We lease milking-parlour equipment to large dairies, and our units move from farm to farm and are handled roughly. We need a floor-standing robot arm that brushes, wets and dries cows' teats before milking on rotary platforms.

1. Volume: 100 a year.
2. Reach teats up to 2.0 m horizontally from the centre of the foot, 0.9 to 1.4 m above the floor it stands on. It must work in any direction round the foot, because parlours differ.
3. Enter between hind legs 150 mm apart. Take teats up to 30 mm thick, a front and a rear one together when up to 220 mm apart.
4. Swing 90° and reach the udder within 2 s of leaving its park position, up to 20 hours a day.
5. When a cow steps on or kicks the tool, it gives way and returns without a service visit, its tip at no more than 0.5 m/s. A lift of 400 N under the tip must not bend it.
6. If control fails at full speed, the arm stops at its ends of travel and only cheap parts need replacing.
7. Wash fluid and air arrive at 3 bar. Deliver at least 1.5 litres of fluid a minute.
8. IP65, in manure, washdown and disinfectant.
9. Our control cabinet stands apart and supplies 400 V and 24 V. Average draw: 2.5 kW.
10. Tool mounting to ISO 9409-1-50-4-M6.
11. At most 360 kg with its footing, for our lifting gear.
12. On the farm, one technician changes brushes in 15 minutes and a damaged wrist in an hour.
13. Works cost: 30,000 euros without the cabinet.

The maker builds machinery, with its own machining, welding, sheet work and assembly. Its regular suppliers cover castings, forgings, mouldings, extrusions, rubber, gears, drives and electronics.

The designer's answer:

**Reaching under a cow from outside the platform**

The highest, farthest teat sizes the arm. I set the tool at an angle on the wrist, so that with the brushes level their middle lies 821 mm ahead of the wrist centre and 184 mm below it. For a teat at 1.4 m the wrist then stands at 1,584 mm, which is 1,039 mm above a shoulder at 545 mm.

A slide along the platform would need a long guide in the manure and would serve one side only. A jointed arm keeps its bearings behind seals and works all round. A cow stands askew, so the lance needs free position and free direction: six axes.

With the shoulder 160 mm out from the column axis, a teat at 2.0 m needs 1,455 mm from shoulder to wrist. I choose 780 mm for the link and 860 mm for the forearm, about 1,640 mm together. The elbow then stays bent while the arm follows a stall. Fully stretched at 1.4 m, the brush centre reaches √(1,640² − 1,039²) + 160 + 821 = 2,250 mm.

**What each axis carries**

I estimate 31 kg for the link, 28 for the elbow, 16 for the forearm, 6 for the wrist head and 11 for the tool. Stretched level, with centres at 0.39, 0.78, 1.35, 1.64 and 2.18 m, they load the shoulder with about 880 N m.

- A1 carries no weight, only inertia, about 150 kg m². Its 2,000 N m peak gives at most 13 rad/s², since the drive's own rotors add inertia, so 90° takes at least 0.7 s at 200°/s. A 12 N m motor drives through 126 to 1. The reducer is rated at 1,470 N m and its bearings at 4,000 N m of tilt, against about 1,000 static.
- A2 has the same motor through 131 to 1: 1,250 N m rated against 880. The reducer is good for 1,600 N m. A counterbalance would add mass and a wearing part for torque I already have, so there is none. The 20 N m brake holds 2,600 N m through the gearing.
- A3 needs about 290 N m and has 450. Its reducer is rated at 600 N m.
- A4 and A5 see the tool at about 0.54 m: 11 × 9.81 × 0.54 = 58 N m, against 70 and 66. The wrist head adds about 4 N m on A5, which leaves it close. Their reducers are rated at 76 and 72 N m. The A4 bearing takes 580 N m of tilt and sees about 200.
- A6 sees about 36 N m against 39, which is close.

A1 and A2 share one motor type, and A4 to A6 share a smaller one. That serves the cost aim, as do bought reducers.

Driving the wrist from behind the elbow would need nested shafts through the forearm. I put the A5 and A6 motors in the wrist fork instead. Their 2.8 kg cost only 40 N m at the shoulder, and once the tool is off, the wrist comes off whole with eight screws and four plugs.

**Castings at a hundred a year**

Dies won't pay back at this volume, so the large housings are sand cast. The moving ones are A356 aluminium in T6. The column and link castings, about 45 kg together, would gain some 70 kg in iron and break the 360 kg limit. The link is a closed box with 8 mm walls. Near the shoulder it is roughly 194 by 88 mm, with sloped sides, so the 2,700 N m peak stresses it to about 18 MPa. The base stands still, so it is ductile iron.

Flat covers, panels and the shells of the tool are laser-cut sheet. The arm's spur gears are hobbed in bar that is already quenched and tempered, which saves hardening and regrinding.

**A lance that a cow may kick**

One brush wipes one side of a teat, and a cup must find each teat exactly. Two counter-rotating rollers of 70 mm, 58 mm apart, draw the teat between them. Their 20 mm cores leave 38 mm, and the tufts of both face each other over 269 mm of length. The rollers are the widest part that enters, at 58 + 70 = 128 mm. A sealed 60 W gear motor turns them through four equal gears. The pinion is stainless and the others are acetal, so they run wet without grease.

A shear pin would protect the tool but need a visit after every kick. I hinge the lance and hold it against a stop bar with an 800 N gas spring, 38 mm from the pivot: 30 N m. The lance's weight uses about 15 of that, so some 27 N downward at the tip folds it, by up to 30°. The arm must therefore not throw the lance upward at more than about 1 g. The spring extends at 0.03 m/s, so the tip returns at 0.03 × 575/38 = 0.45 m/s. A sensor reports the fold.

From below the lance can't fold. The brush window has removed the top of its section, so a 10 by 20 mm rail is welded inside each side. At the rear of the window, 400 N at the tip gives 149 N m. The rails alone, at their tapped holes, then see about 165 MPa, against roughly 205 for annealed 316.

Seven 0.6 mm jets pass about 2 litres a minute at 3 bar. Air and fluid each have a hose and meet only in the lance, behind non-return valves.

**Stopping past a full turn**

A fixed block at A1 would leave a dead sector. A dog on the column instead drags a slider along two rods, which allows 370°. Polyurethane rings take slow overruns. At full speed the arm carries ½ × 150 × 3.49² ≈ 910 J, and a stainless sleeve behind the ring folds to absorb it. The energy of the drive's own rotors is left to the brake. At A2 and A3 soft stainless pins bend. All are cheap and can be renewed.

**Cables and hoses**

The harness rises through a fixed tube in A1, loops to the shoulder, runs inside the link and passes through the A3 reducer. The leads of A5 and A6 go on through A4 and lie in a coil that winds as it turns. They leave too little of the 23 mm bore there for the tool's cable and two hoses, so those run outside in a conduit. The price is range: with the conduit on, A4 and A6 are kept to about a quarter turn each way.

**Building and servicing**

The base gets its tube and trailing stop first. The column is lowered on with its reducer and screwed from below. Then come the shoulder drive, link, elbow and forearm. The wrist and tool are built on a bench. For a brush change the nose block comes off and draws the roller shafts with it, while the gears stay in their block.

**Check against the brief**

- Reach: met, 2.25 m at the worst height. All directions: met, 370°.
- Leg gap: met, 128 mm. Teat thickness: met, 38 mm between cores. Teat spacing: met, 239 mm between centres of 30 mm teats.
- Two seconds to the udder: to be tested. A1 needs at least 0.7 s of it. Twenty-hour duty: not shown, as A5 holds 62 of 66 N m and A6 36 of 39 on estimated masses. The tool has to be weighed and the mean torque of a cycle worked out; life is to be tested.
- Giving way: met for blows from above that fold the lance by up to 30°, with return at 0.45 m/s. Past that the load reaches the wrist, where A5 has 127 − 62 = 65 N m left. At 0.96 m that is 68 N at the tip, so a cow's full weight is missed. Missed too for blows from the side, the front or below, because the hinge folds one way only (step 1).
- 400 N lift: met by the rails. The hinge isn't proven: its stop, 15 mm above the pivot, takes 400 × 575/15 ≈ 15 kN, and its welds, pin and screws have to be calculated. The wrist can't hold it: A5 peaks at 127 N m, which with the tool's own weight holds down about 175 N at the tip. Beyond that the drive is forced back, so the coupling has to yield first (step 1), and what its reducer survives is to be tested.
- Full-speed stops: missed for A1. Its sleeve's 38 kN at 0.16 m slows the stretched arm at 41 rad/s², nearly 10 g at the tool, which puts some 350 N m on A6 against its reducer's peak of 127. Here too the coupling must give way in time (step 1). The pins of A2 and A3 jolt A5 in the same way; how hard has to be worked out and tested. Missed too for A4 to A6, which have no stops of their own, so that an overrun there can tear the conduit and the leads (step 2).
- Fluid: met, about 1.8 litres a minute, if hose, valve and height take 0.7 bar. Drying through the same jets: to be tested.
- Supply at 400 V and 24 V: met. IP65 and 2.5 kW average: to be tested. Disinfectant: open. Chlorine and acids attack the acetal gears and blocks, and alkalis the bare aluminium of the pivot block and camera holder, so the buyer has to name what is used.
- Tool flange: met in screws, recess, pin and rim. The seal runs on 70 mm, on which a tool made for the standard's 63 mm rim wouldn't fit, so a 63 mm rim stands 5 mm ahead of it. The seats of the reducer's eight screws notch this rim by 0.75 mm, each over 4.7 mm, which leaves 198 − 38 = 160 mm of its girth to centre a tool. Sealant fills the seats.
- Mass: met, 306 kg estimated. Rough moves between farms: open; the model has no lifting points yet and needs them (step 3).
- Service times: to be tested.
- Cost: not costed; suppliers' prices and works hours have to be added up against the 30,000 euros before release. Sand castings, laser-cut sheet, shared motors and pre-hardened gears serve it.

**What is to be done next**

The model that follows has none of this yet, and all three steps hold up its release.

1. Fit a coupling at the tool flange that yields in every direction below the wrist drives' peaks and resets itself, the tip at 0.5 m/s or less. Its travel under a cow's full weight has to be worked out and tested, and its mass and length may call for a stronger A5 drive.
2. Give A4, A5 and A6 end stops with soft pins, within reach of the conduit and leads. The pins have to be sized for full speed.
3. Add lifting points, sized for the 360 kg limit and placed so that the folded arm hangs level with its footing on.

design.py (build123d, millimetres) builds the pieces and their assembly, and ends with product, the parts list, where each made piece names the folder of its shop programs. Its other words: bodies: what moves as one, the first standing still; joins: how the copies of a body hold; joints: a tree, each at 0 in the pose drawn; holds_by: the pair that keeps a setting, or hand, or load; stops: copies that meet at the end of a range; loops: pins that close a linkage; couples: gears, screws, belts and cables; cables: drawn only; order: each copy with the way it comes from, and how far; show: about six seconds of the product at work; stands: false if it is held, hung or bolted down; mounted: what a wall, door or bench holds; yearly: how many are made in a year; spec: the ratings, loads, sizes and flows of such a product; drives: what moves each axis; tools: tool points with their payload. Part 1 of 6:

FILE: design.py
"""Dairy teat pre-brushing robot: a six-axis arm on a floor plate, with a twin-roller brush lance on a breakaway hinge."""

import functools
import math

from build123d import *


# ---- Axes and pose
PLATE_T = 25  # floor plate; the mounting face lies on it
A2_OUT, A2_UP, LINK_L, A4_UP, FOREARM_L, HAND_L = 160, 520, 780, 20, 860, 153
BASE_TURN, LINK_RISE, ARM_RISE, HAND_LEAN, TOOL_DROOP = 23, 37.5, 33, 10, 30
A2 = (-A2_OUT, PLATE_T + A2_UP)
A3 = (0, -A4_UP)
LANCE_PIVOT = (-308, 0, -390)
BASE = Rot(0, 0, BASE_TURN)
COLUMN = Pos(0, 0, 0)
LINK = Pos(A2[0], 0, A2[1]) * Rot(0, -LINK_RISE, 0)
ARM = LINK * Pos(LINK_L, 0, 0) * Rot(0, LINK_RISE + ARM_RISE, 0) * Pos(0, 0, A4_UP)
WRIST = ARM * Pos(-FOREARM_L, 0, 0)
HAND = WRIST * Rot(0, HAND_LEAN - ARM_RISE, 0)
TOOL = HAND * Pos(LANCE_PIVOT) * Rot(0, -TOOL_DROOP, 0)

STOCK, DRAFT, LEAD = 3, 0.03, 0.8  # machining stock and slope of the castings; lead-in of seats
EDGE_BREAK, RIM_BREAK = 0.3, 0.4  # on the cut edges that a hand meets, of sheets and of castings
CLEAR = {3: 3.4, 4: 4.5, 5: 5.5, 6: 6.6, 8: 9, 10: 11, 12: 13.5, 16: 17.5}
PITCH = {3: 0.5, 4: 0.7, 5: 0.8, 6: 1, 8: 1.25, 10: 1.5, 12: 1.75, 16: 2}
PORT, BIG_PORT, PORT_PITCH = 16, 32, 1.5  # M16 x 1.5 and M32 x 1.5 for plugs, glands and sockets
LEAD_PORT, LEAD_PITCH, LEAD_REACH, LEAD_PLUG_L = 12, 1, 6, 30  # M12 x 1 connectors of the leads inside the arm and the tool
DRIVE_FIT, SHRINK_FIT, TIGHT, K5 = 0.08, 0.03, 0.016, 0.008  # interference in acetal and of the A1 tube, in aluminium, of dowels, of journals
HUB_PLAY, SLIP, SPIGOT_PLAY, H7 = 0.02, 0.04, 0.15, 0.012  # play of keyed hubs, of pilots, of reducer spigots and of outer rings that slide
DOWEL, DOWEL_IN, DOWEL_HOLE, DOWEL_ROOM, DOWEL_SLOT = (6, 16), 9, 6.05, 9, 8  # the pin that clocks a joint: its length in the tight hole; the other hole, its depth, and its length where it is a slot
WASHERS = {5: (5.3, 10, 1), 10: (10.5, 20, 2), 12: (13, 24, 2.5)}  # ISO 7089, hardened, under the heads that bear on castings
# Screws in and on the castings are tightened to 7, 12, 29, 58 and 100 N m (M5 to M12: 8.5 to 50 kN), which A356 bears in T6, as the foundry delivers it
GAUGE_D, GAUGE_DEPTH = 5, 7  # each axis is zeroed by a gauge with a pin in a reamed hole of each of its two links
GASKET_T, GASKET_GAP = 1, 0.8  # rubber sheet as cut, and as squeezed
FOAM_T, FOAM_GROOVE, FOAM_ROOM = 3, 2, 0.3  # closed-cell foam gaskets: as cut, the depth of their grooves, and the room at each side; the covers close metal to metal
MOTOR_RING, A1_RING, CARRIER_RING, A2_RING, A3_RING = (98, 2), (290, 3), (140, 3), (208, 3), (142, 2)  # O-rings, squeezed by a quarter
# Machined joint faces without an O-ring or gasket are closed with liquid flange sealant, which has no body here; nor have the oil and the grease
MIDDLE = [(0, 0)]


def polar(r, angle, at=(0, 0)):
    return at[0] + r * math.cos(math.radians(angle)), at[1] + r * math.sin(math.radians(angle))


def circle_of(count, r, start=0, at=(0, 0)):
    return [polar(r, start + 360 * k / count, at) for k in range(count)]


def grid(us, vs, at=(0, 0)):
    return [(at[0] + u, at[1] + v) for u in us for v in vs]


def square(half, at=(0, 0)):
    return grid((-half, half), (-half, half), at)


def both(spots):
    return [(u, way * v) for u, v in spots for way in (1, -1)]


# ---- Servomotors: flange, its thickness, length, pilot, screw square, screw, shaft, shoulder, shaft end, key, rotor, stack, tapped centre hole
BIG_MOTOR = dict(flange=126, thick=14, long=200, pilot=90, square=51, screw=8, shaft=24, shoulder=6, end=50, key=8, rotor=70, stack=105, centre=(8, 19))
MID_MOTOR = dict(flange=96, thick=10, long=150, pilot=60, square=38, screw=6, shaft=19, shoulder=3, end=40, key=6, rotor=54, stack=80)
SMALL_MOTOR = dict(flange=58, thick=4, long=112, pilot=44, square=22, screw=4, shaft=10, shoulder=7, end=23, key=3, rotor=32, stack=62, centre=(4, 10))
KEY_PROUD = {24: 3, 19: 2.5, 10: 1.2}  # DIN 6885 keys

# ---- Strain wave units, sizes 25 and 32
WAVE_25 = dict(flange=115, thick=9, circle=51, screw=4, body=90, depth=27.5, face=21, back=33.5, bore=29, shaft=35, output=76, out_circle=28.5, out_screw=4, input=42, in_circle=17.75, in_screw=3)
WAVE_32 = dict(flange=147, thick=11, circle=66, screw=5, body=115, depth=32.5, face=25, back=39.5, bore=36, shaft=44, output=97, out_circle=36, out_screw=5, input=54, in_circle=22.5, in_screw=4)
WAVE_RATIO, WAVE_PROUD = 50, 4
WAVE_25_RING, WAVE_25_OUT, WAVE_25_IN = circle_of(12, WAVE_25["circle"], 15), circle_of(12, WAVE_25["out_circle"], 15), circle_of(6, WAVE_25["in_circle"])
WAVE_32_RING, WAVE_32_OUT, WAVE_32_IN = circle_of(12, WAVE_32["circle"], 15), circle_of(12, WAVE_32["out_circle"], 15), circle_of(6, WAVE_32["in_circle"])

# ---- Floor plate and base
PLATE_ARM, PLATE_HALF, PLATE_WAIST, PLATE_EYE = 335, 78, 200, 110
ANCHORS = [polar(side, angle + 90, polar(303, angle)) for angle in (45, 135, 225, 315) for side in (-46, 46)]
FEET, FOOT_R, FOOT_TOP, FOOT_SPOT = square(158), 30, 52, 34
BASE_TOP, BASE_DECK, BASE_R, BASE_SKIRT, BASE_WALL, BASE_PILOT = 235, 210, 140, 150, 10, 120
NECK_HALF, NECK_FACE, NECK_TOP, NECK_RELIEF, NECK_WALL = 128, -252, 274, 178, 13
PANEL_T, PANEL_HALF, PANEL_LOW, WING_L, WING_BEND = 3, 135, 38, 187, 40
PANEL_WAY, PANEL_WAY_R, PANEL_RIM, PANEL_GASKET = (-106, 106, 62, 250), 8, 14, (3, 8)  # the opening behind the panel, the depth of its rim, and how far outside it the gasket begins and ends
MEDIA_EDGE, MEDIA_T, MEDIA_REACH = -5, 2, 10  # the plate of the hoses and tool plugs, whose nuts clamp it and its rubber pad to the panel
LEFT_SCREWS, MEDIA_SCREWS = (grid((side,), (52, 160, 262)) + grid((middle,), (48, 267)) for side, middle in ((-120, -13), (120, 4)))
PANEL_SCREWS = LEFT_SCREWS + MEDIA_SCREWS
ROOF_SCREWS = grid((-90, 90), (-222, -174))
HAN_AT, HAN_WINDOW, HAN_FLANGE = (-34, 146), (35, 65), (43, 93)  # heavy-duty connector, size 10B
HAN_SCREWS = grid((-16, 16), (-41.5, 41.5), HAN_AT)
PANEL_PLUGS, PANEL_CAP, PANEL_HOSES, DATA_PLUG = [(93, 171), (81, 118), (92, 75)], (53, 169), [(15, 172), (26, 106)], (-88, 97)
EARTH_STUDS, LUG_T, LUG_L = [(-92, 203), (-92, 168)], 1, 26.5
MEDIA_PORTS = [*PANEL_PLUGS, PANEL_CAP, *PANEL_HOSES]
WING = BASE * Pos(-PANEL_HALF, NECK_FACE - PANEL_T, 0) * Rot(0, 0, -WING_BEND)
RDC_AT, RDC_BOX, JUNCTION_BOX, BOX_WALL, BOX_FLOOR, RDC_LID_T, LID_T = (-119, 185), (130, 148, 57), (102, 112, 34), 7, 5, 10, 5
LID_GASKET = (2, 5)  # how far outside a box's pocket its gasket begins and ends
RDC_FEET, RDC_SOCKET = grid((-34, 34), (-61, 61)), (42, 44)
BOARD, BOARD_T, BOARD_POST = (104, 116), 1.6, 10
BOARD_SCREWS, SUPPLY_PLUG, RESOLVER_PLUGS = grid((-47, 47), (-53, 53)), (-42, 32), grid((35, 44), (36, 10, -16))
TUBE_D, TUBE_BORE, TUBE_TOP, TUBE_TIP, PILOT_DEPTH = 55, 48, 403, 51.3, 6  # the tip leads the seal's lip on (DIN 3760)
FOOT_PINS, FOOT_PIN, FOOT_PIN_IN = [(150, -111), (-150, 111)], (12, 30), 16
DRAIN_Z, DRAIN_IN, DRAIN_FACE, DRAIN_D, DRAIN_TAP = 220, 38, 137, 10, 22  # lets the oil of A1 out from under its reducer
FLOOR_HOSE_D, FLOOR_HOSE_PITCH, FLOOR_HOSE_Z, TIE_W, TIE_T = 12, 13, 7.5, 4.8, 1.2  # the hoses on the floor, and their ties
BASE_GAUGE, BASE_GAUGE_FACE = (-52, 221), -127  # in a milled flat

# ---- End stops, about two degrees beyond the controller's limits. A dog on the column drags a slider along two rods, so that A1 turns more than once round
# Rings take a slow overrun. At full speed and reach the stops give way, are renewed, and spare the castings:
# a sleeve folds under 38 kN over 25 mm (900 J on A1), and a pin bends by about 30 degrees under 25 kN (550 J on A2); A3 has a smaller pin of the same kind
STOP_RING, RING_GRIP, STOP_DOWEL, A3_STOP_BOSS = (16, 30, 16), 0.4, (16, 66), 36  # polyurethane buffer, how far it is stretched, and the pin that carries it on A3
STOP_DOWEL_TAP, STOP_DOWEL_ROOM = (6, 12), (28, 12)  # its thread for the puller, and the pocket under the ring in which it bends
SLIDER_RING, CRUSH_L, CRUSH_WALL, CRUSH_END = (16, 30, 8), 36, 2, 3
BEND_PIN, BEND_PIN_IN, BEND_RING, BEND_PIN_TAP = (24, 106), 50, (24, 38, 16), (8, 16)  # the thread in its tip is for the puller
SLIDER_HALF, SLIDER_Y, SLIDER_Z, SLIDER_TRAVEL, FINGER_HALF, FINGER_TOP = 20, (148, 175), (168, 234), 41, 10, 248
STOP_RODS, ROD_PLAY, POST_T, POST_Y, POST_Z = grid((161.5,), (184, 218)), 0.1, 24, (135, 178), (150, 234)
ROD_HALF = SLIDER_HALF + SLIDER_TRAVEL + SLIDER_RING[2] + CRUSH_L
POST_X, POST_HOLES = (-ROD_HALF - POST_T / 2, ROD_HALF + POST_T / 2), (163, 201)
POST_SCREWS = grid(POST_X, POST_HOLES)
DOG_HALF, DOG_R, DOG_LOW, DOG_T, DOG_SEAT = 12, (147.5, 173), 237, 14, 8
STOP_BOSS, STOP_FACE, STOP_RELIEF, A2_STOP_R, A2_STOP_ANGLES = 56, 56, 32, 171, (-18, 261)
A2_STOPS, A3_STOP, A3_STOP_FACE = [polar(A2_STOP_R, angle, A2) for angle in A2_STOP_ANGLES], polar(160, 160.8, A3), 87
A3_STOP_FLOOR = A3_STOP_FACE + STOP_RING[2] - STOP_DOWEL[1] - 1

# ---- A1 and A2 drives
MAIN_MODULE, PINION_TEETH, A1_TEETH, A2_TEETH, A1_RATIO, A2_RATIO, A3_RATIO = 2, 32, 112, 93, 36, 45, 123
WHEEL_W, WHEEL_WEB, WHEEL_BORE, WHEEL_SCREWS = 22, 10, 70, circle_of(8, 44)
A1_RIM, A1_FLANGE_T, A1_FLANGE_D, A1_BODY_D, A1_BODY_TOP, A1_CARRIER_D, A1_WHEEL_Z = 285, 17, 344, 280, 322, 236, 356
A1_CASE_SCREWS, A1_CARRIER_SCREWS = circle_of(16, 158, 11.25), circle_of(12, 95, 15)
DOG_SCREWS = A1_CASE_SCREWS[::15]
A2_SEAT, A2_FLANGE_T, A2_FLANGE_D, A2_BODY_D, A2_BACK, A2_FACE, A2_WHEEL_Y, A2_PILOT = 50, 22, 256, 200, 10, 125, -5, 90
A2_CASE_SCREWS, A2_OUT_SCREWS = circle_of(16, 115, 11.25), circle_of(12, 70, 15)

# ---- Column
RIM_R, BARREL_R, CROWN_R, CHEEK_Y, CHEEK_FOOT, CHEEK_TANGENT = 185, 157, 112, -70, 335, 228
DRUM = [(0, A1_RIM - 9), (RIM_R, A1_RIM - 9), (RIM_R, 335), (181, 360), (170, 373), (125, 399), (0, 404)]
DRUM_ROOM = [(0, 255), (137, 255), (137, 330), (160, 336), (160, 352), (120, 386), (0, 388)]
A1_MOTOR_AT, A1_MOTOR_Z = (MAIN_MODULE * (PINION_TEETH + A1_TEETH) / 2, 0), 430
A2_MOTOR_ANGLE, A2_MOTOR_Y = 39, -78
A2_MOTOR_AT = polar(MAIN_MODULE * (PINION_TEETH + A2_TEETH) / 2, A2_MOTOR_ANGLE, A2)
MOTOR_PAD, PINION_ROOM = 136, 82
COLUMN_PLATE_AT, COLUMN_PLATE, COLUMN_PLATE_Y, COLUMN_PLATE_T = (-22, 440), (166, 124), -128, 5
COLUMN_PLATE_SCREWS = grid((-75, 75), (-54, 54))
JUNCTION_AT, JUNCTION_FEET, JUNCTION_INLET = (5, 14), grid((-30, 30), (-16, 16)), (0, 0)
JUNCTION_GLANDS, JUNCTION_PORT, GLAND_REACH = [(28, 19), (-26, 19)], 30, 8
EARTH_GLAND, EARTH_D, EARTH_WAYS = (1, 19), 4, grid((-2.7, 2.7), (0,))  # the column's two earth wires have a gland of their own
INLET_WAYS = [((0, 6.5), 10), ((0, -6), 12), ((10, 1), EARTH_D)]  # resolver and power cables of A1 and A2, and the earth wire
TERMINAL, TERMINAL_EAR, TERMINALS_AT, TERMINAL_HOLES = (60, 16, 18), 3.5, both([(0, 30)]), grid((-34, 34), (0,))
TERMINAL_POLES = [(16, 3.5), (12, 5)]  # number and pitch, for feedback and for power
TERMINAL_SCREWS = [(u, v) for u, _ in TERMINAL_HOLES for _, v in TERMINALS_AT]
HARNESS_WINDOW, COLUMN_CHAMBER = (-44, 44, 410, 476), [(-112, 410), (52, 410), (45, 482), (-14, 560), (-60, 560), (-112, 470)]
ENTRY_AT, ENTRY_Y, ENTRY_PAD, ENTRY_D, ENTRY_L, ENTRY_LIP, ENTRY_SQUEEZE = (0, 440), (44, 64), (-26, 26, 396, 466), 34, 8, 4, 0.7  # where the harness leaves the column through a seal
TUBE_SEAL, TUBE_SEAL_Z = (TUBE_D, 72, 8), 389
OIL_PLUGS = [((-167, 676), -48), ((-165, 621), -66), ((-159, 440), -66), ((118, 350), -128)]
FILLER_AT, FILLER_Z = (66, 90), 397  # oil filler of A1
BUFFER_AT, BUFFER_Y, ZERO_HOLE = (-72, 316), -188, (52, 322)
BARREL_GAUGE, COLUMN_EARTHS, EARTH_Y = (-107, -32), [(-135, 516), (-122, 516)], -74
ZERO_PIN_ANGLE, ZERO_PIN_Z, ZERO_PIN_D, ZERO_PIN_L, ZERO_PIN_NECK, ZERO_PIN_FLATS = 203, 301, 24, 72, 7.7, 21

# ---- Link: x, ridge on the inner face, outer face, half width
LINK_ROWS = [(20, 132, 222, 108), (180, 132, 220, 97), (300, 119, 204, 88), (450, 104, 185, 79), (600, 96, 171, 74), (765, 96, 163, 80)]
LINK_WALL, ROOT_R, ROOT_POCKET, ROOT_FLOOR, ROOT_BACK = 8, 114, 92, 143, 228
TOP_R, TOP_POCKET, TOP_FLOOR, TOP_BACK = 88, 68, 108, 168
LINK_COVER_T, ROOT_COVER_SCREWS, TOP_COVER_SCREWS = 3, circle_of(6, 106, 30), circle_of(6, 80, 30)
HUB_GASKET = (-16, -13)  # how far from a hub's rim its foam gasket begins and ends, inside the screws
ROOT_DOWEL, TOP_DOWEL, HUB_GAUGE, LINK_WAY, LINK_WAY_SPOT = (70, 0), (47, 0), (-53, 135), 48, 56
GAUGE_BOSS_D, GAUGE_BOSS_Z, COVER_BOSS_D, COVER_BOSS_H = 14, -106, 13, 17  # the flat boss of the zeroing hole, and the bosses of the covers' screws
LUG_SCREW, LUG_SCREW_SEAT = (624, -14), 98.5  # closes the thread for a stop that narrows the range of A3

# ---- Arm housing: x, slant, near side, far side, top, knee, bottom
SEAM_SLANT, SEAM_Y, ARM_FRONT, ARM_PARTING = 33, -96, -185, 40
ARM_ROWS = [(ARM_FRONT, 0, -87, 87, 66, -52, -96), (-160, 0, -88, 86, 66, -52, -94), (-133, 0, -89, 77, 66, -55, -93), (-106, 0, -90, 68, 66, -65, -95), (-79, 0, -91, 65, 66, -83, -104), (-53, 0, -93, 65, 66, -104, -124),
            (-28, 0, -95, 65, 66, -126, -160), (0, SEAM_SLANT, SEAM_Y, 65, 66, -127, -166)]
ARM_DISC_R, ARM_DISC_Y, ARM_DISC_HOLE = 128, (36, 64), (-60, -123)
COVER_ROWS = [ARM_ROWS[-1], (16, SEAM_SLANT, SEAM_Y, 65, 66, -126, -166), (150, 8, -89, 60, 55, -106, -160), (196, 0, -85, 56, 49, -98, -134), (213, 0, -79, 50, 20, -92, -120)]
SEAM = Plane((0, SEAM_Y, 0), x_dir=(*polar(1, 90 - SEAM_SLANT), 0), z_dir=(*polar(1, -SEAM_SLANT), 0))
COVER_SCREWS, COVER_GRIP, COVER_WALL = [(13, 50), (11, 0), (10, -56), (13, -110), (144, 66), (144, -154)], 8, 5
SEAM_RIM = dict(wall=19, far_wall=20)
COVER_WELLS, COVER_SCALLOPS = COVER_SCREWS[:4], [(u, v + math.copysign(4.5, v)) for u, v in COVER_SCREWS[4:]]
A3_SEAT, A3_FLANGE_T, A3_FLANGE_D, A3_BODY_D, A3_BACK, A3_FACE, A3_PILOT = 62, 12, 180, 136, 22, 92, 60
A3_CASE_SCREWS, A3_OUT_SCREWS = circle_of(12, 80, 15), circle_of(12, 47, 15)
A3_MOTOR_X, A3_MOTOR_Y = 45, -26
LUG_CAST = A3_FACE - 2 * STOCK
A4_HOUSING_SCREWS = grid((-79, 79), (17, -12)) + grid((-77, 77), (46, -41))
CLAMP_AT, CLAMP_Z, CLAMP_SPAN, CONDUIT_D, CONDUIT_UP = (-145, ARM_PARTING), 88, 24, 26, 36
CLAMP_SCREWS = grid((-CLAMP_SPAN, CLAMP_SPAN), (0,), CLAMP_AT)
LOAD_HOLE, LOAD_SEAT, LOAD_SPOT = (8, 0), 73, 14  # a screw closes the thread for a supplementary load
ELBOW_AT, ELBOW_Z, ELBOW_REACH = (128, ARM_PARTING), 84, 12
SWEEP_R, SWEEP_FOOT, SWEEP_BORE, SWEEP_CUFF = 33, 3, 24, 20  # the conduit's fittings bend its lines round three of their diameters
TOOL_LINES, LINE_SEAL, LINE_SQUEEZE = dict(zip(("tool", "air", "wash"), circle_of(3, 5.6))), (26, 10), 0.8  # where they lie in the conduit, and the seal in each of its fittings
SERVICE_TOP, SERVICE_X, SERVICE_LOW, SERVICE_YAW = 43, (110, 178), -100, 24  # their loop in the rear cover has 300 to spare, so that it comes off with the conduit on
A3_BORE, A3_WALL = 36, 8  # the harness passes through the A3 reducer
STRANDS = {"power": ((0, -7.5), 12), "tool": ((-10, 0.5), 9), "feedback": ((10, 0.5), 9), "wash": ((-4.5, 9), 8), "air": ((4.5, 9), 8)}  # the harness: place in the bundle and diameter
BUNDLE_R, BUNDLE_LAY = 45, 243  # radius of its bends, and how it lies in the shoulder's seal
MOTOR_LEADS = {"power": 7, "resolver": 5}  # each of A3 to A6 has two shielded leads
DISTRIBUTOR_X, DISTRIBUTOR_Y, DISTRIBUTOR_Z, DISTRIBUTOR_FOOT = (-142, -44), (-64, -48), (-42, 18), 4  # on the head of the A3 reducer; it parts the harness into those leads
DISTRIBUTOR_SCREWS, DISTRIBUTOR_INLETS = grid((-56,), (-47, 23)), {"power": (-56, -34), "feedback": (-56, A3[1])}
DISTRIBUTOR_SOCKETS = {"power": [(-98, 9), (-115, 9), (-132, -8)], "resolver": [(-98, -8), (-115, -8), (-132, 9)]}  # of A4, A5 and A6
TUBE_WAYS = {"power": [(4, 4), (-4, -4)], "resolver": [(4, -4), (-4, 4)]}  # the leads of A5 and A6 in the A4 tube
A4_DOWELS, VENT_AT, VENT_Y = [(-40, 57), (58, -70)], (172, -92), 62
FIN_FOOT, FIN_TIP = (24, 70), (96, 102)  # guards the conduit's elbow; it ends at the seam

# ---- A4 and forearm
A4_SEAT, A4_R, A4_WALL, A4_MODULE, A4_PINION_TEETH, A4_TEETH, A4_GEAR_W = -250, 74, 9, 1.25, 32, 48, 11
A4_MOTOR_AT = (0, -A4_MODULE * (A4_PINION_TEETH + A4_TEETH) / 2)
A4_TUBE_D, A4_TUBE_SEAT, A4_TUBE_BORE, A4_TUBE_TIP, A4_TUBE_L, A4_SCREW_SEAT = 28, 29, 23, 25.3, 103, -197
A4_SEAL, A4_DOWEL, A4_GAUGE_X = (A4_TUBE_D, 52, 7), (36, 0), -234
A4_DRAIN, A4_DRAIN_Z, A4_FILLER, A4_FILLER_Z = (-206, -38), -70, (-205, 0), 70
JOINT_X, JOINT_R, JOINT_PILOT, JOINT_FLANGE, JOINT_DOWEL = 240, 73, 100, 12, (0, 61)
FOREARM_END = FOREARM_L + A4_SEAT - WAVE_32["face"]
FOREARM_SKIN = [(JOINT_R, 260), (61, 318), (62, 440), (67, FOREARM_END - 5)]
FOREARM_WEB, FOREARM_EYE, FOREARM_RELIEF, FOREARM_GAUGE = 12, A4_SEAL[1], 84, (FOREARM_END - 17, 0)
JOINT_SCREWS = [polar(67, 45 + 90 * k + side) for k in range(4) for side in (-4.5, 4.5)]  # outside the tube, so that a straight driver reaches them
POCKET_IN, POCKET_END, FOREARM_THROAT = 34, 316, 44
COIL_R, COIL_X, COIL_TURNS = 35, (515, 315), 4.75  # the leads of A5 and A6 are set into a coil, which opens to R44 and closes to R29 as A4 turns

# ---- Wrist
PRONG_R, PRONG_TAIL, PRONG_IN, PRONG_OUT, PRONG_RIM, TRAY_FLOOR = 80, 65, 62, 80, 12, 70
NEAR_PRONG, FAR_PRONG = (217, 63), (238, 32)  # end and corner radius
TAIL_BOSSES, TAIL_BOSS_D = both([(208, 32)]), 14  # behind the last screws of the near cover
BOSS_R, BOSS_IN, BOSS_SEAT, BOSS_CUP = 65, 34, 42, 118
PLUG_PLATE_X, PLUG_PLATE_T, PLUG_PLATE_SCREWS = JOINT_X - 8, 3, grid((-39, 39), (0,))  # the wrist's sockets, on the floor of its pilot
WRIST_SOCKETS = {"power": [(-8.5, 34), (8.5, -34)], "resolver": [(8.5, 34), (-8.5, -34)]}  # of A5 and A6
THROAT = [(92, 11), (146, 76), (160, 110)]
COVER_H, COVER_SEAT, COVER_PLUGS = 26, 7, both([(14, 63)])
BELT_PITCH, BELT_W, BELT_Y, SMALL_PULLEY, LARGE_PULLEY = 5, 9, 86.5, 20, 32  # HTD 5M
A5_BELT_TEETH, A6_BELT_TEETH, A5_MOTOR_X, A6_MOTOR_X = 80, 98, 134.66, 195
MOTOR_PLATE, MOTOR_PLATE_T, MOTOR_PLATE_SCREWS = (58, 96), 6, grid((-13, 13), (-39, 39))
SWING_R, SWING_CHEEK, SWING_FACE, SWING_WALL, SWING_BORE, SWING_SEAT = 60, 32, -30, 8, 68, -118
TRUNNION_SCREWS, TRUNNION_END = circle_of(6, 39), TRAY_FLOOR + SMALL_MOTOR["shoulder"]
MITRE_MODULE, MITRE_TEETH, MITRE_BORE, MITRE_BACK, MITRE_FRONT = 1.5, 24, 10, 33, 15
B6001, B6004, B6808, B688, FLANGE_SEAL = (12, 28, 8), (20, 42, 12), (40, 52, 7), (8, 16, 5), (70, 90, 10)
STUB_BEARING_Z, CROSS_SHOULDER, FLOAT = -56, 36, 1
TRUNNION_SEAL, TRUNNION_TIP, TRUNNION_SHOULDER, FLANGE_TIP = (48, 62, 7), 44.5, 55, 65.8  # the tips lead the seals' lips on (DIN 3760)
FORK_GAUGE, SWING_GAUGE = (0, 66), (0, -95)
FLANGE_T, FLANGE_RECESS, FLANGE_SCREWS, FLANGE_PIN = 14, 31.5, circle_of(4, 25, 45), [(25, 0)]  # ISO 9409-1-50-4-M6
FLANGE_RIM = (63, 5)  # its diameter, and how far it stands ahead of the seal's seat; the seats of the flange's screws notch it, and are filled with sealant
TOOL_FACE = -HAND_L - FLANGE_RIM[1]
FLANGE_FIXINGS = [spot for k, spot in enumerate(WAVE_25_OUT) if k % 3 != 1]

# ---- Tool
HUB_T, DISC_T, DISC_D, DISC_AT = 7, 6, 174, (-18, 0)
DISC_Z = TOOL_FACE - HUB_T - DISC_T
TOOL_GLAND, GLAND_LEAN, GLAND_TURN = (-68, 24), 35, -20  # its whole bore opens into the housing, 5 clear of the web's edge
COUPLING_X, COUPLING_T, COUPLING_Z = 190, 3, (23, 73)  # the plate at which the conduit's lines part from the tool
SPLITTER_AT, SPLITTER, SPLITTER_NECK, UNIONS, UNION_REACH = (-12, 48), (54, 28, 24), 16, {"wash": (30, 60), "air": (30, 36)}, 14
SPLITTER_SOCKETS = grid((-18, 0, 18), (0,), SPLITTER_AT)  # brush motor, camera and trip sensor
SHEET_T, BEND_R, HOUSING_HALF, HOUSING_TOP, HOUSING_LOW, HOUSING_NOSE, HOUSING_HEEL = 2, 3, 52, 79, -14, 12, 376
STRAP_T, STRAP_R, STRAP_L, SEAM_GAP = 5, 15, 123, 0.5
CAMERA_SCREWS = [(34, 60), (74, 42), (24, 31), (4, 29)]
CAMERA, CAMERA_Z, CAMERA_BACK, CAMERA_SOCKET, CAMERA_FIXINGS = (64, 28, 26), 57, 40, 10, both([(27, 22)])
STRUT_HEAD, STRUT_FOOT, STRUT_EYE, STRUT_TUBE, STRUT_D, STRUT_ROD, BREAKAWAY = (319, -38), (-15, -38), 10, (138, 262), 18, 8, 30
CROSS_PLATE, CROSS_T, CHEEK_T = (308, 346), 6, 4
STOP_Z, STOP_T, STOP_L, PIVOT_PLAY = 12, 6, 70, 0.24  # underside, thickness and length of the bar that stops the lance
SENSOR_AT, SENSOR_D, SENSOR_L, SENSOR_GAP, SENSOR_WAY = (14, 14.5), 4, 25, 0.5, 5.5  # looks at the stop bar, and opens when the lance folds
LANCE_HALF, LANCE_TOP, LANCE_LOW, LANCE_NOSE, BUMPER_L = 49, 21, -57, -549, 26
WINDOW, WINDOW_LOW = (-512, -206), -31
LANCE_NOTCH = (24, 4)  # in the middle of the window's sill
LANCE_SLOT, LANCE_SLOT_Z = (14, 5), -34.5  # under both corners of the window
NOSE_BLOCK, GEAR_BLOCK, MOTOR_BLOCK, PIVOT_BLOCK = (LANCE_NOSE, WINDOW[0]), (WINDOW[1], -184), (-171, -159), (-46, HOUSING_NOSE)
NOSE_SCREWS, GEAR_SCREWS, MOTOR_SCREWS, PIVOT_SCREWS = [(-530, 2), (-526, -42), *grid((-543,), (4, -8, -42))], [(-194, -12), (-194, -42)], [(-165, 4)], [(-38, 7), (-24, 7)]
FLOOR_SCREWS, BUMPER_SCREWS = grid((-538, -194), (-16, 16)), [(-18, -20), (18, -20)]
RAIL_X, RAIL_Y, RAIL_TOP, RAIL_TAPER = (-508, -130), 37, -35, (-300, -45)
RAIL_SCREWS = grid((-470, -335, -318, -203), (42,))
PIVOT_D, STRUT_PIN_D, PIVOT_THREAD = 12, 8, 6  # the pivot block's screws pass a blow on the nose to the stop bar
BRUSH_D, BRUSH_CORE, BRUSH_HEX, BRUSH_RINGS, BRUSH_TUFTS, ROLLER_Y = 70, 20, 10, 20, 14, 29  # 38 between the cores, for teats up to 32
BRUSH_MODULE, BRUSH_TEETH, BRUSH_GEAR_W, BRUSH_SHAFT, PINION_SHAFT = 1.5, 20, 12, 8, 10
GEAR_HEX, GEAR_HUB, GEAR_HUB_L, GEAR_WAY, SHAFT_TIP = 7, 12.7, 14, 13, (4, 5)  # the roller gears stay in the gear block by their hubs when the shafts are drawn
IDLER_Y = BRUSH_MODULE * BRUSH_TEETH / 2
IDLER_Z = -math.sqrt((2 * IDLER_Y) ** 2 - (ROLLER_Y - IDLER_Y) ** 2)
ROLLERS, BRUSH_MOTOR_AT, IDLER_AT = [(-ROLLER_Y, 0), (ROLLER_Y, 0)], (-IDLER_Y, IDLER_Z), (IDLER_Y, IDLER_Z)
BRUSH_MOTOR_D, BRUSH_MOTOR_L, BRUSH_MOTOR_PILOT, BRUSH_MOTOR_SCREWS = 42, 104, 25, circle_of(4, 17.5, 45)
SPRAY_AT, SPRAY_D, SPRAY_JET, SPRAY_ENDS, SPRAY_JETS = (3, -49), 6, 0.6, (-522, -176), [-485 + 42 * k for k in range(7)]  # 2 litres a minute at 3 bar
NIPPLE_D, NIPPLE_SEAT, BARB_D, BARB_END, BARB_GROOVES = 9, 7.5, 6.5, -141, [(-154, -151), (-148, -145)]
HOSE_D, HOSE_END = 8, (MOTOR_BLOCK[1] + 1, BARB_END + 6)
TEE_X, TEE_Y, TEE_H, TEE_WAYS, TEE_SCREWS = (-92, -60), (16, 44), 16, (23, 37), grid((-84, -68), (30,))


# ---- Features. An axis is "x", "y" or "z"; spots are the other two coordinates, in order.
def plane(axis, level=0):
    return {"x": Plane.YZ.offset(level), "y": Plane.XZ.offset(-level), "z": Plane.XY.offset(level)}[axis]


def on(way, level=0, spot=(0, 0)):
    """The place of a piece whose own z points that way ("+x" ... "-z")."""
    flat = plane(way[1], level)
    normal = Vector(*(float(way[0] + "1") * (way[1] == a) for a in "xyz"))
    return Location(Plane(flat.from_local_coords(spot), x_dir=flat.x_dir, z_dir=normal))


def bosses(axis, spots, d, a, b, mode=Mode.ADD):
    with Locations(plane(axis, (a + b) / 2)), Locations(*spots):
        Cylinder(d / 2, abs(b - a), mode=mode)


def holes(axis, spots, d, a, b):
    bosses(axis, spots, d, a, b, Mode.SUBTRACT)


def outline(corners, r=0, lift=lambda u, v: (u, v, 0)):
    """A face from corners (u, v) or (u, v, radius)."""
    corners = [c for c, before in zip(corners, [corners[-1], *corners]) if c[:2] != before[:2]]
    points, legs = [Vector(lift(*c[:2])) for c in corners], []
    for k, (p, c) in enumerate(zip(points, corners)):
        radius = c[2] if len(c) > 2 else r
        a, b = (points[k - 1] - p).normalized(), (points[(k + 1) % len(points)] - p).normalized()
        half = math.radians(a.get_angle(b)) / 2
        legs.append((p + a * radius / math.tan(half), p + (a + b).normalized() * radius * (1 / math.sin(half) - 1), p + b * radius / math.tan(half)) if radius else (p,))
    edges = []
    for leg, following in zip(legs, legs[1:] + legs[:1]):
        if len(leg) > 1:
            edges.append(Edge.make_three_point_arc(*leg))
        edges.append(Edge.make_line(leg[-1], following[0]))
    return Face(Wire(edges))


def rectangle(u0, u1, v0, v1, r=0, grow=0):
    return outline([(u0 - grow, v0 - grow), (u1 + grow, v0 - grow), (u1 + grow, v1 + grow), (u0 - grow, v1 + grow)], r and r + grow)


def centred(size, at=(0, 0)):
    return at[0] - size[0] / 2, at[0] + size[0] / 2, at[1] - size[1] / 2, at[1] + size[1] / 2


def prism(axis, face, a, b, mode=Mode.ADD):
    extrude(plane(axis, a) * face, amount=abs(b - a), dir=[(b - a) * (axis == c) for c in "xyz"], mode=mode)


def layers(axis, sections, mode=Mode.ADD):
    loft([plane(axis, level) * face for level, face in sections], ruled=True, mode=mode)


def pad(axis, sides, r, root, tip, mode=Mode.ADD):
    """A cast pad that has these sides at its tip and widens toward its root."""
    layers(axis, [(root, rectangle(*sides, r, DRAFT * abs(tip - root))), (tip, rectangle(*sides, r))], mode)


def turned(profile, axis="z", at=(0, 0), mode=Mode.ADD):
    """Revolves corners (radius, level) or (radius, level, rounding)."""
    place = on("+" + axis, 0, at)
    revolve(place * outline(profile, lift=lambda r, h: (r, 0, h)), Axis(place.position, Plane(place).z_dir), mode=mode)


def stud(axis, at, d, root, tip, mode=Mode.ADD):
    """A round cast boss of that diameter at its tip."""
    turned([(0, root), (d / 2 + DRAFT * abs(tip - root), root), (d / 2, tip), (0, tip)], axis, at, mode)


def seat(axis, at, d, mouth, floor):
    """A bore with a lead-in."""
    lead = math.copysign(LEAD, floor - mouth)
    turned([(0, mouth), (d / 2 + LEAD, mouth), (d / 2, mouth + lead), (d / 2, floor), (0, floor)], axis, at, Mode.SUBTRACT)


def steps(outside, inside=None, edge=0.5):
    """The profile of a turned piece from runs (diameter, from, to), in rising order, with its ends chamfered."""
    def side(runs, way):
        points = [(d / 2, z) for d, a, b in runs for z in (a, b)]
        (r0, z0), (r1, z1) = points[0], points[-1]
        return [(r0 - way * edge, z0), (r0, z0 + edge), *points[1:-1], (r1, z1 - edge), (r1 - way * edge, z1)]
    return side(outside, 1) + (side(inside, -1)[::-1] if inside else [(0, outside[-1][2]), (0, outside[0][1])])


def tight_holes(axis, spots, face, way):
    """The holes that dowels are pressed into, from a face and that way along the axis."""
    holes(axis, spots, DOWEL[0] - TIGHT, face, face + way * (DOWEL_IN + 1))


def gauge_hole(axis, spot, skin):
    holes(axis, [spot], GAUGE_D, skin - math.copysign(GAUGE_DEPTH, skin), skin + math.copysign(3, skin))


def ring_groove(size, face, way, axis="z"):
    """The groove of an O-ring in a face that looks that way along the axis."""
    r, half, floor = sum(size) / 2, 0.675 * size[1], face - way * 0.75 * size[1]
    turned([(r - half, face), (r + half, face), (r + half, floor), (r - half, floor)], axis, mode=Mode.SUBTRACT)


def keyway(width, reach, a, b, mode=Mode.SUBTRACT):
    prism("z", rectangle(0, reach, -width / 2, width / 2), a, b, mode)


def gear_face(module, teeth, backlash):
    """Involute teeth of 20 degrees, the first on +x."""
    pitch, pressure = module * teeth / 2, math.radians(20)
    base, root, tip = pitch * math.cos(pressure), pitch - 1.25 * module, pitch + module
    roll = lambda r: math.tan(math.acos(min(base / r, 1))) - math.acos(min(base / r, 1))
    half = lambda r: math.degrees((math.pi * module / 2 - backlash) / (2 * pitch) + roll(pitch) - roll(r))
    start, edges = max(base, root), []
    for k in range(teeth):
        at = lambda r, side, n=k: Vector(*polar(r, 360 * n / teeth + side * half(r)))
        for side in (-1, 1):
            edges.append(Edge.make_three_point_arc(at(start, side), at((2 * start + tip) / 3 + 0.3 * module, side), at(tip, side)))
            if start > root:
                edges.append(Edge.make_line(at(root, side), at(start, side)))
        edges += [Edge.make_line(at(tip, -1), at(tip, 1)), Edge.make_line(at(root, 1), at(root, -1, k + 1))]
    return Face(Wire.combine(edges)[0])


def cut_teeth(module, teeth, backlash, a, b):
    rim = Wire.make_circle(module * (teeth / 2 + 2))
    prism("z", Face(rim, [gear_face(module, teeth, backlash).outer_wire()]), a, b, Mode.SUBTRACT)


def cut_edges(sheet, thick):
    """The edges that the laser leaves on both sides of a sheet, but for those of round holes."""
    across = lambda edge: abs(edge.length - thick) < 1e-3
    cuts = [face for face in sheet.faces() if any(map(across, face.edges()))]
    return ShapeList(edge for face in cuts for edge in face.edges() if not across(edge) and not edge.is_closed)


def break_rim(casting):
    """Breaks the rim that the last cut has left in the cast skin. The skin strays, so the fettler does this by hand."""
    chamfer(casting.edges(Select.NEW), RIM_BREAK)


def revolved(profile):
    with BuildPart() as piece:
        turned(profile)
    return piece.part


# ---- Floor plate, base and interface
def floor_plate_face():
    corners = []
    for angle in (45, 135, 225, 315):
        corners += [(*polar(PLATE_WAIST, angle - 45), 60), *((*polar(side, angle + 90, polar(PLATE_ARM, angle)), 24) for side in (-PLATE_HALF, PLATE_HALF))]
    return outline(corners)


def make_floor_plate():
    with BuildPart() as plate:
        prism("z", floor_plate_face(), 0, PLATE_T)
        chamfer(cut_edges(plate, PLATE_T), EDGE_BREAK)
        holes("z", MIDDLE, PLATE_EYE, 0, PLATE_T)
        holes("z", ANCHORS, 20, 0, PLATE_T)
        holes("z", FEET, 16, 0, PLATE_T)
        holes("z", FOOT_PINS, FOOT_PIN[0] - TIGHT, 0, PLATE_T)
    return plate.part


def stop_pad(grow):
    """The pad of the A1 stop in plan. Its ends run out into the skirt."""
    end = ROD_HALF + POST_T + STOCK + grow
    half = [(end, POST_Y[0] + STOCK + grow, 4), (end, 104, 10), (112 + grow, 62)]
    return outline(half + [(-x, *rest) for x, *rest in half[::-1]])


@functools.cache
def base_outside():
    low = PLATE_T - STOCK
    with BuildPart() as body:
        turned([(0, low), (BASE_SKIRT + 12, low), (BASE_SKIRT + 11, 42, 4), (BASE_SKIRT - 2, 46, 6), (BASE_R, BASE_TOP + STOCK), (0, BASE_TOP + STOCK)])
        for angle in (45, 135, 225, 315):
            turn, reach = Rot(0, 0, angle), math.hypot(*FEET[0]) + FOOT_R + 4
            foot = lambda grow: turn * outline([(100, -70 - grow), (reach + grow, -FOOT_R + 4 - grow, 22), (reach + grow, FOOT_R - 4 + grow, 22), (100, 70 + grow)])
            layers("z", [(low, foot(1)), (FOOT_TOP + 2, foot(0))])
            layers("z", [(FOOT_TOP, turn * rectangle(125, 202, -8, 8, 4)), (150, turn * rectangle(125, 146, -5, 5, 4))])  # rib
        layers("z", [(low, stop_pad(4)), (POST_Z[1], stop_pad(0))])
        neck = lambda grow: rectangle(-NECK_HALF - grow, NECK_HALF + grow, NECK_FACE - STOCK, -40)
        layers("z", [(low, neck(5)), (NECK_TOP + STOCK, neck(0))])
        for way in (-1, 1):  # blends between the neck and the feet
            blend = lambda grow: outline([(way * 120, -170), (way * 120, -204 - grow), (way * 156, -192 - grow), (way * 156, -170)])
            layers("z", [(low, blend(1)), (FOOT_TOP, blend(0))])
        stud("z", (0, 0), 2 * NECK_RELIEF, NECK_TOP + 2 * STOCK, BASE_TOP + STOCK, Mode.SUBTRACT)
    return body.part


@functools.cache
def base_room():
    half = NECK_HALF - NECK_WALL
    with BuildPart() as room:
        turned([(0, 0), (BASE_SKIRT - BASE_WALL, 0), (BASE_R - BASE_WALL, BASE_DECK - STOCK, 14), (0, BASE_DECK - STOCK)])
        prism("x", outline([(NECK_FACE + PANEL_RIM, 42), (-156, 42), (-152, BASE_TOP - 12), (-190, BASE_TOP - 12), (-190, NECK_TOP - 14), (NECK_FACE + PANEL_RIM, NECK_TOP - 14)], 6), -half, half)
        prism("y", rectangle(*PANEL_WAY, PANEL_WAY_R), NECK_FACE - 30, NECK_FACE + PANEL_RIM + 8)
        prism("y", outline([(-60, 42, 6), (60, 42, 6), (60, 180, 25), (-60, 180, 25)]), -170, -100)  # harness window, down to the floor so that the plugs' room drains
    return room.part


def band(face, span, room=0):
    """The strip that runs round a face of some growth: a foam gasket or, with room at its sides, its groove."""
    return Face(face(span[1] + room).outer_wire(), [face(span[0] - room).outer_wire()])


def panel_way(grow):
    return rectangle(*PANEL_WAY, PANEL_WAY_R, grow)


POST_FLATS = [rectangle(x - 26, x + 26, POST_Y[0], POST_Y[0] + 22, 10.5) for x in POST_X]
DRAIN_FLAT = rectangle(DRAIN_FACE, DRAIN_FACE + 22, -50, 50, 10.5)
GAUGE_FLAT, GAUGE_FLAT_Z = rectangle(BASE_GAUGE_FACE - 22, BASE_GAUGE_FACE, BASE_GAUGE[0] - 20, BASE_GAUGE[0] + 20, 10.5), BASE_GAUGE[1] - 9

def make_base():
    with BuildPart() as base:
        add(base_outside())
        add(base_room(), mode=Mode.SUBTRACT)
        prism("z", rectangle(-300, 300, -300, 300), 0, PLATE_T, Mode.SUBTRACT)
        prism("z", rectangle(-300, 300, -300, 0), NECK_TOP, NECK_TOP + 20, Mode.SUBTRACT)
        prism("y", rectangle(-160, 160, 0, 300), NECK_FACE - 20, NECK_FACE, Mode.SUBTRACT)
        holes("z", MIDDLE, 2 * NECK_RELIEF - 4, BASE_TOP, NECK_TOP)
        seat("z", (0, 0), BASE_PILOT, BASE_TOP, BASE_TOP - PILOT_DEPTH)
        seat("z", (0, 0), TUBE_D - DRIVE_FIT, BASE_TOP - PILOT_DEPTH, BASE_DECK)
        holes("z", MIDDLE, TUBE_BORE, BASE_DECK - 10, BASE_DECK)
        holes("z", A1_CARRIER_SCREWS, CLEAR[12], BASE_DECK, BASE_TOP)
        holes("z", A1_CARRIER_SCREWS, 22, BASE_DECK - 10, BASE_DECK)
        holes("z", FEET, 18, PLATE_T, FOOT_TOP)
        holes("z", FEET, FOOT_SPOT, FOOT_TOP, FOOT_TOP + 20)
        holes("y", PANEL_SCREWS, 6, NECK_FACE, NECK_FACE + 16)
        prism("y", band(panel_way, PANEL_GASKET, FOAM_ROOM), NECK_FACE, NECK_FACE + FOAM_GROOVE, Mode.SUBTRACT)
        holes("z", ROOF_SCREWS, 6, NECK_TOP - 15, NECK_TOP)
        holes("z", FOOT_PINS, FOOT_PIN[0] + 0.1, PLATE_T, PLATE_T + FOOT_PIN_IN)
        for flat, floor in (*((flat, POST_Z[0]) for flat in POST_FLATS), (DRAIN_FLAT, DRAIN_Z - 14), (GAUGE_FLAT, GAUGE_FLAT_Z)):
            prism("z", flat, floor, BASE_TOP, Mode.SUBTRACT)
            break_rim(base)
        holes("y", POST_SCREWS, 12, POST_Y[0] - 26, POST_Y[0])
        holes("z", [(DRAIN_IN, 0)], 8, DRAIN_Z, BASE_TOP - PILOT_DEPTH)
        holes("x", [(0, DRAIN_Z)], DRAIN_D, DRAIN_IN - 6, DRAIN_FACE)
        holes("x", [(0, DRAIN_Z)], PORT, DRAIN_FACE - DRAIN_TAP, DRAIN_FACE)
        gauge_hole("x", BASE_GAUGE, BASE_GAUGE_FACE)
    return base.part


def slider_face():
    low, top = SLIDER_Z
    half = [(SLIDER_HALF, low, 3), (SLIDER_HALF, top, 1), (FINGER_HALF, top, 6.5), (FINGER_HALF, FINGER_TOP, 2)]
    return outline(half + [(-x, z, r) for x, z, r in half[::-1]])


def make_stop_slider():
    with BuildPart() as slider:
        prism("y", slider_face(), *SLIDER_Y)
        holes("x", STOP_RODS, STOP_RING[0] + ROD_PLAY, -SLIDER_HALF, SLIDER_HALF)
    return slider.part


def post_face():
    return rectangle(*POST_Y, *POST_Z, 2)


def make_stop_post():
    with BuildPart() as post:
        prism("x", post_face(), -POST_T / 2, POST_T / 2)
        holes("x", STOP_RODS, CLEAR[10], -POST_T / 2, POST_T / 2)
        holes("y", grid((0,), POST_HOLES), CLEAR[12], *POST_Y)
    return post.part


def make_stop_rod():
    return tapped_pin(STOP_RING[0], ROD_HALF, 10, 24)


CRUSH_SLEEVE = steps([(STOP_RING[1], 0, CRUSH_L)], [(STOP_RING[1] - 2 * CRUSH_WALL, 0, CRUSH_L - CRUSH_END), (STOP_RING[0] + ROD_PLAY, CRUSH_L - CRUSH_END, CRUSH_L)], 0.3)


def make_crush_sleeve():
    return revolved(CRUSH_SLEEVE)


def annealed_pin(size, tap):
    with BuildPart() as pin:
        turned(steps([(size[0], 0, size[1])], edge=1))
        holes("z", MIDDLE, tap[0], 0, tap[1])
    return pin.part


def make_bending_pin():
    return annealed_pin(BEND_PIN, BEND_PIN_TAP)


def make_stop_dowel():
    return annealed_pin(STOP_DOWEL, STOP_DOWEL_TAP)


def dog_face():
    """It follows the reducer's body, between the heads of the next screws."""
    (x, y), inner = DOG_SCREWS[0], DOG_R[0]
    half = [(inner, 14), (inner - 6, y + 13, 3), (x + 11, y + 13, 6), (DOG_R[1], 14)]
    return outline(half + [(u, -v, *r) for u, v, *r in half[::-1]])


def make_stop_dog():
    top = A1_RIM - A1_FLANGE_T
    with BuildPart() as dog:
        prism("z", dog_face(), top - DOG_T, top)
        prism("z", rectangle(*DOG_R, -DOG_HALF, DOG_HALF), DOG_LOW, top - DOG_T)
        holes("z", DOG_SCREWS, CLEAR[10], top - DOG_T, top)
        holes("z", DOG_SCREWS, 17, top - DOG_T, top - DOG_SEAT)
    return dog.part


def wing_spots(spots):
    return [(RDC_AT[0] + u, RDC_AT[1] + v) for u, v in spots]


def make_interface_panel():
    """One sheet: the connector panel, and the wing that carries the converter box."""
    front, wing = NECK_FACE - PANEL_T, BASE.inverse() * WING
    tip = polar(WING_L, 180 - WING_BEND, (-PANEL_HALF, front))
    inner_corner = (-PANEL_HALF + PANEL_T * math.tan(math.radians(WING_BEND / 2)), NECK_FACE, PANEL_T)
    section = outline([(PANEL_HALF, front), (PANEL_HALF, NECK_FACE), inner_corner, polar(PANEL_T, 90 - WING_BEND, tip), tip, (-PANEL_HALF, front, 2 * PANEL_T)])
    with BuildPart() as wing_holes:
        bosses("y", wing_spots(RDC_FEET), CLEAR[5], 0, PANEL_T)
    with BuildPart() as panel:
        prism("z", section, PANEL_LOW, NECK_TOP + PANEL_T)
        chamfer(cut_edges(panel, PANEL_T), EDGE_BREAK)
        prism("y", rectangle(*centred(HAN_WINDOW, HAN_AT), 3), front, NECK_FACE, Mode.SUBTRACT)
        for spots, d in ((PANEL_SCREWS, CLEAR[6]), (HAN_SCREWS, CLEAR[4]), (EARTH_STUDS, 6), ([DATA_PLUG, *MEDIA_PORTS], PORT + 0.3)):
            holes("y", spots, d, front, NECK_FACE)
        add(wing * wing_holes.part, mode=Mode.SUBTRACT)
    return panel.part


def foam_gasket(face, span):
    with BuildPart() as gasket:
        prism("z", band(face, span), 0, FOAM_T)
    return gasket.part


def make_panel_gasket():
    return foam_gasket(panel_way, PANEL_GASKET)


def media_sheet(thick):
    with BuildPart() as sheet:
        prism("z", rectangle(MEDIA_EDGE, PANEL_HALF, PANEL_LOW, NECK_TOP + PANEL_T, 2), 0, thick)
        holes("z", MEDIA_SCREWS, CLEAR[6], 0, thick)
        holes("z", MEDIA_PORTS, PORT + 0.3, 0, thick)
    return sheet.part


def make_media_plate():
    return media_sheet(MEDIA_T)


def make_media_pad():
    return media_sheet(GASKET_T)


def make_roof_plate():
    with BuildPart() as plate:
        prism("z", rectangle(-PANEL_HALF + 2, PANEL_HALF, NECK_FACE + 0.5, -138, 4), 0, PANEL_T)
        holes("z", MIDDLE, 2 * NECK_RELIEF, 0, PANEL_T)
        holes("z", ROOF_SCREWS, CLEAR[6], 0, PANEL_T)
    return plate.part


def lid_screws(size):
    return grid((6 - size[0] / 2, size[0] / 2 - 6), (6 - size[1] / 2, size[1] / 2 - 6))


def box_pocket(size, grow=0):
    """An octagon, which leaves a post for a screw in each corner."""
    u, v, post = size[0] / 2 - BOX_WALL + grow, size[1] / 2 - BOX_WALL + grow, 12 + grow * (2 - math.sqrt(2))
    return outline([(-u + post, -v), (u - post, -v), (u, -v + post), (u, v - post), (u - post, v), (-u + post, v), (-u, v - post), (-u, -v + post)], 9 + grow)


def lid_groove(size):
    return band(functools.partial(box_pocket, size), LID_GASKET, FOAM_ROOM)


def electrics_box(size, feet):
    prism("z", rectangle(*centred(size), 6), 0, size[2])
    prism("z", box_pocket(size), BOX_FLOOR, size[2], Mode.SUBTRACT)
    prism("z", lid_groove(size), size[2] - FOAM_GROOVE, size[2], Mode.SUBTRACT)
    holes("z", lid_screws(size), 4, size[2] - 15, size[2])
    holes("z", feet, CLEAR[5], 0, BOX_FLOOR)


def make_converter_box():
    with BuildPart() as box:
        electrics_box(RDC_BOX, RDC_FEET)
        holes("z", BOARD_SCREWS, 3, 0, BOX_FLOOR)
        holes("x", [RDC_SOCKET], PORT, -RDC_BOX[0] / 2, RDC_BOX[0] / 2)
    return box.part


def make_junction_box():
    with BuildPart() as box:
        electrics_box(JUNCTION_BOX, JUNCTION_FEET)
        holes("z", [JUNCTION_INLET], JUNCTION_PORT, 0, BOX_FLOOR)
        holes("z", TERMINAL_SCREWS, 3, 0, BOX_FLOOR)
        holes("x", JUNCTION_GLANDS, PORT, -JUNCTION_BOX[0] / 2, JUNCTION_BOX[0] / 2)
        holes("x", [EARTH_GLAND], PORT, -JUNCTION_BOX[0] / 2, 0)
    return box.part


def lid(size, thick):
    with BuildPart() as plate:
        prism("z", rectangle(*centred(size), 6), 0, thick)
        holes("z", lid_screws(size), CLEAR[4], 0, thick)
    return plate.part


def lid_gasket(size):
    return foam_gasket(functools.partial(box_pocket, size), LID_GASKET)


def make_converter_gasket():
    return lid_gasket(RDC_BOX)


def make_junction_gasket():
    return lid_gasket(JUNCTION_BOX)


def box_pad(size, feet):
    """Seals the holes in a box's floor, and hugs its screws."""
    prism("z", rectangle(*centred(size), 6, -2), 0, GASKET_T)
    holes("z", feet, 4.8, 0, GASKET_T)  # tight on the M5 screws, to seal them


def make_converter_pad():
    with BuildPart() as sheet:
        box_pad(RDC_BOX, RDC_FEET)
    return sheet.part


def make_junction_pad():
    with BuildPart() as sheet:
        box_pad(JUNCTION_BOX, JUNCTION_FEET)
        holes("z", [JUNCTION_INLET], JUNCTION_PORT, 0, GASKET_T)
    return sheet.part


def make_converter_lid():
    return lid(RDC_BOX, RDC_LID_T)


def make_junction_lid():
    return lid(JUNCTION_BOX, LID_T)


def make_converter_board():
    with BuildPart() as board:
        prism("z", rectangle(*centred(BOARD)), 0, BOARD_T)
        holes("z", BOARD_SCREWS, 3.2, 0, BOARD_T)
    return board.part


def led_in(profile, d, tip, end, length):
    """The profile with a taper from d down to the tip, in place of the chamfer at that end."""
    way = 1 if end == max(z for _, z in profile) else -1
    return [(r, end - way * length) if r == d / 2 and abs(z - end) < 1.1 else (tip / 2, end) if z == end and d / 2 - 1.1 < r < d / 2 else (r, z) for r, z in profile]


CABLE_TUBE = led_in(steps([(TUBE_D, BASE_DECK, TUBE_TOP)], [(TUBE_BORE, BASE_DECK, TUBE_TOP)], 1), TUBE_D, TUBE_TIP, TUBE_TOP, 5)


def make_cable_tube():
    return revolved(CABLE_TUBE)
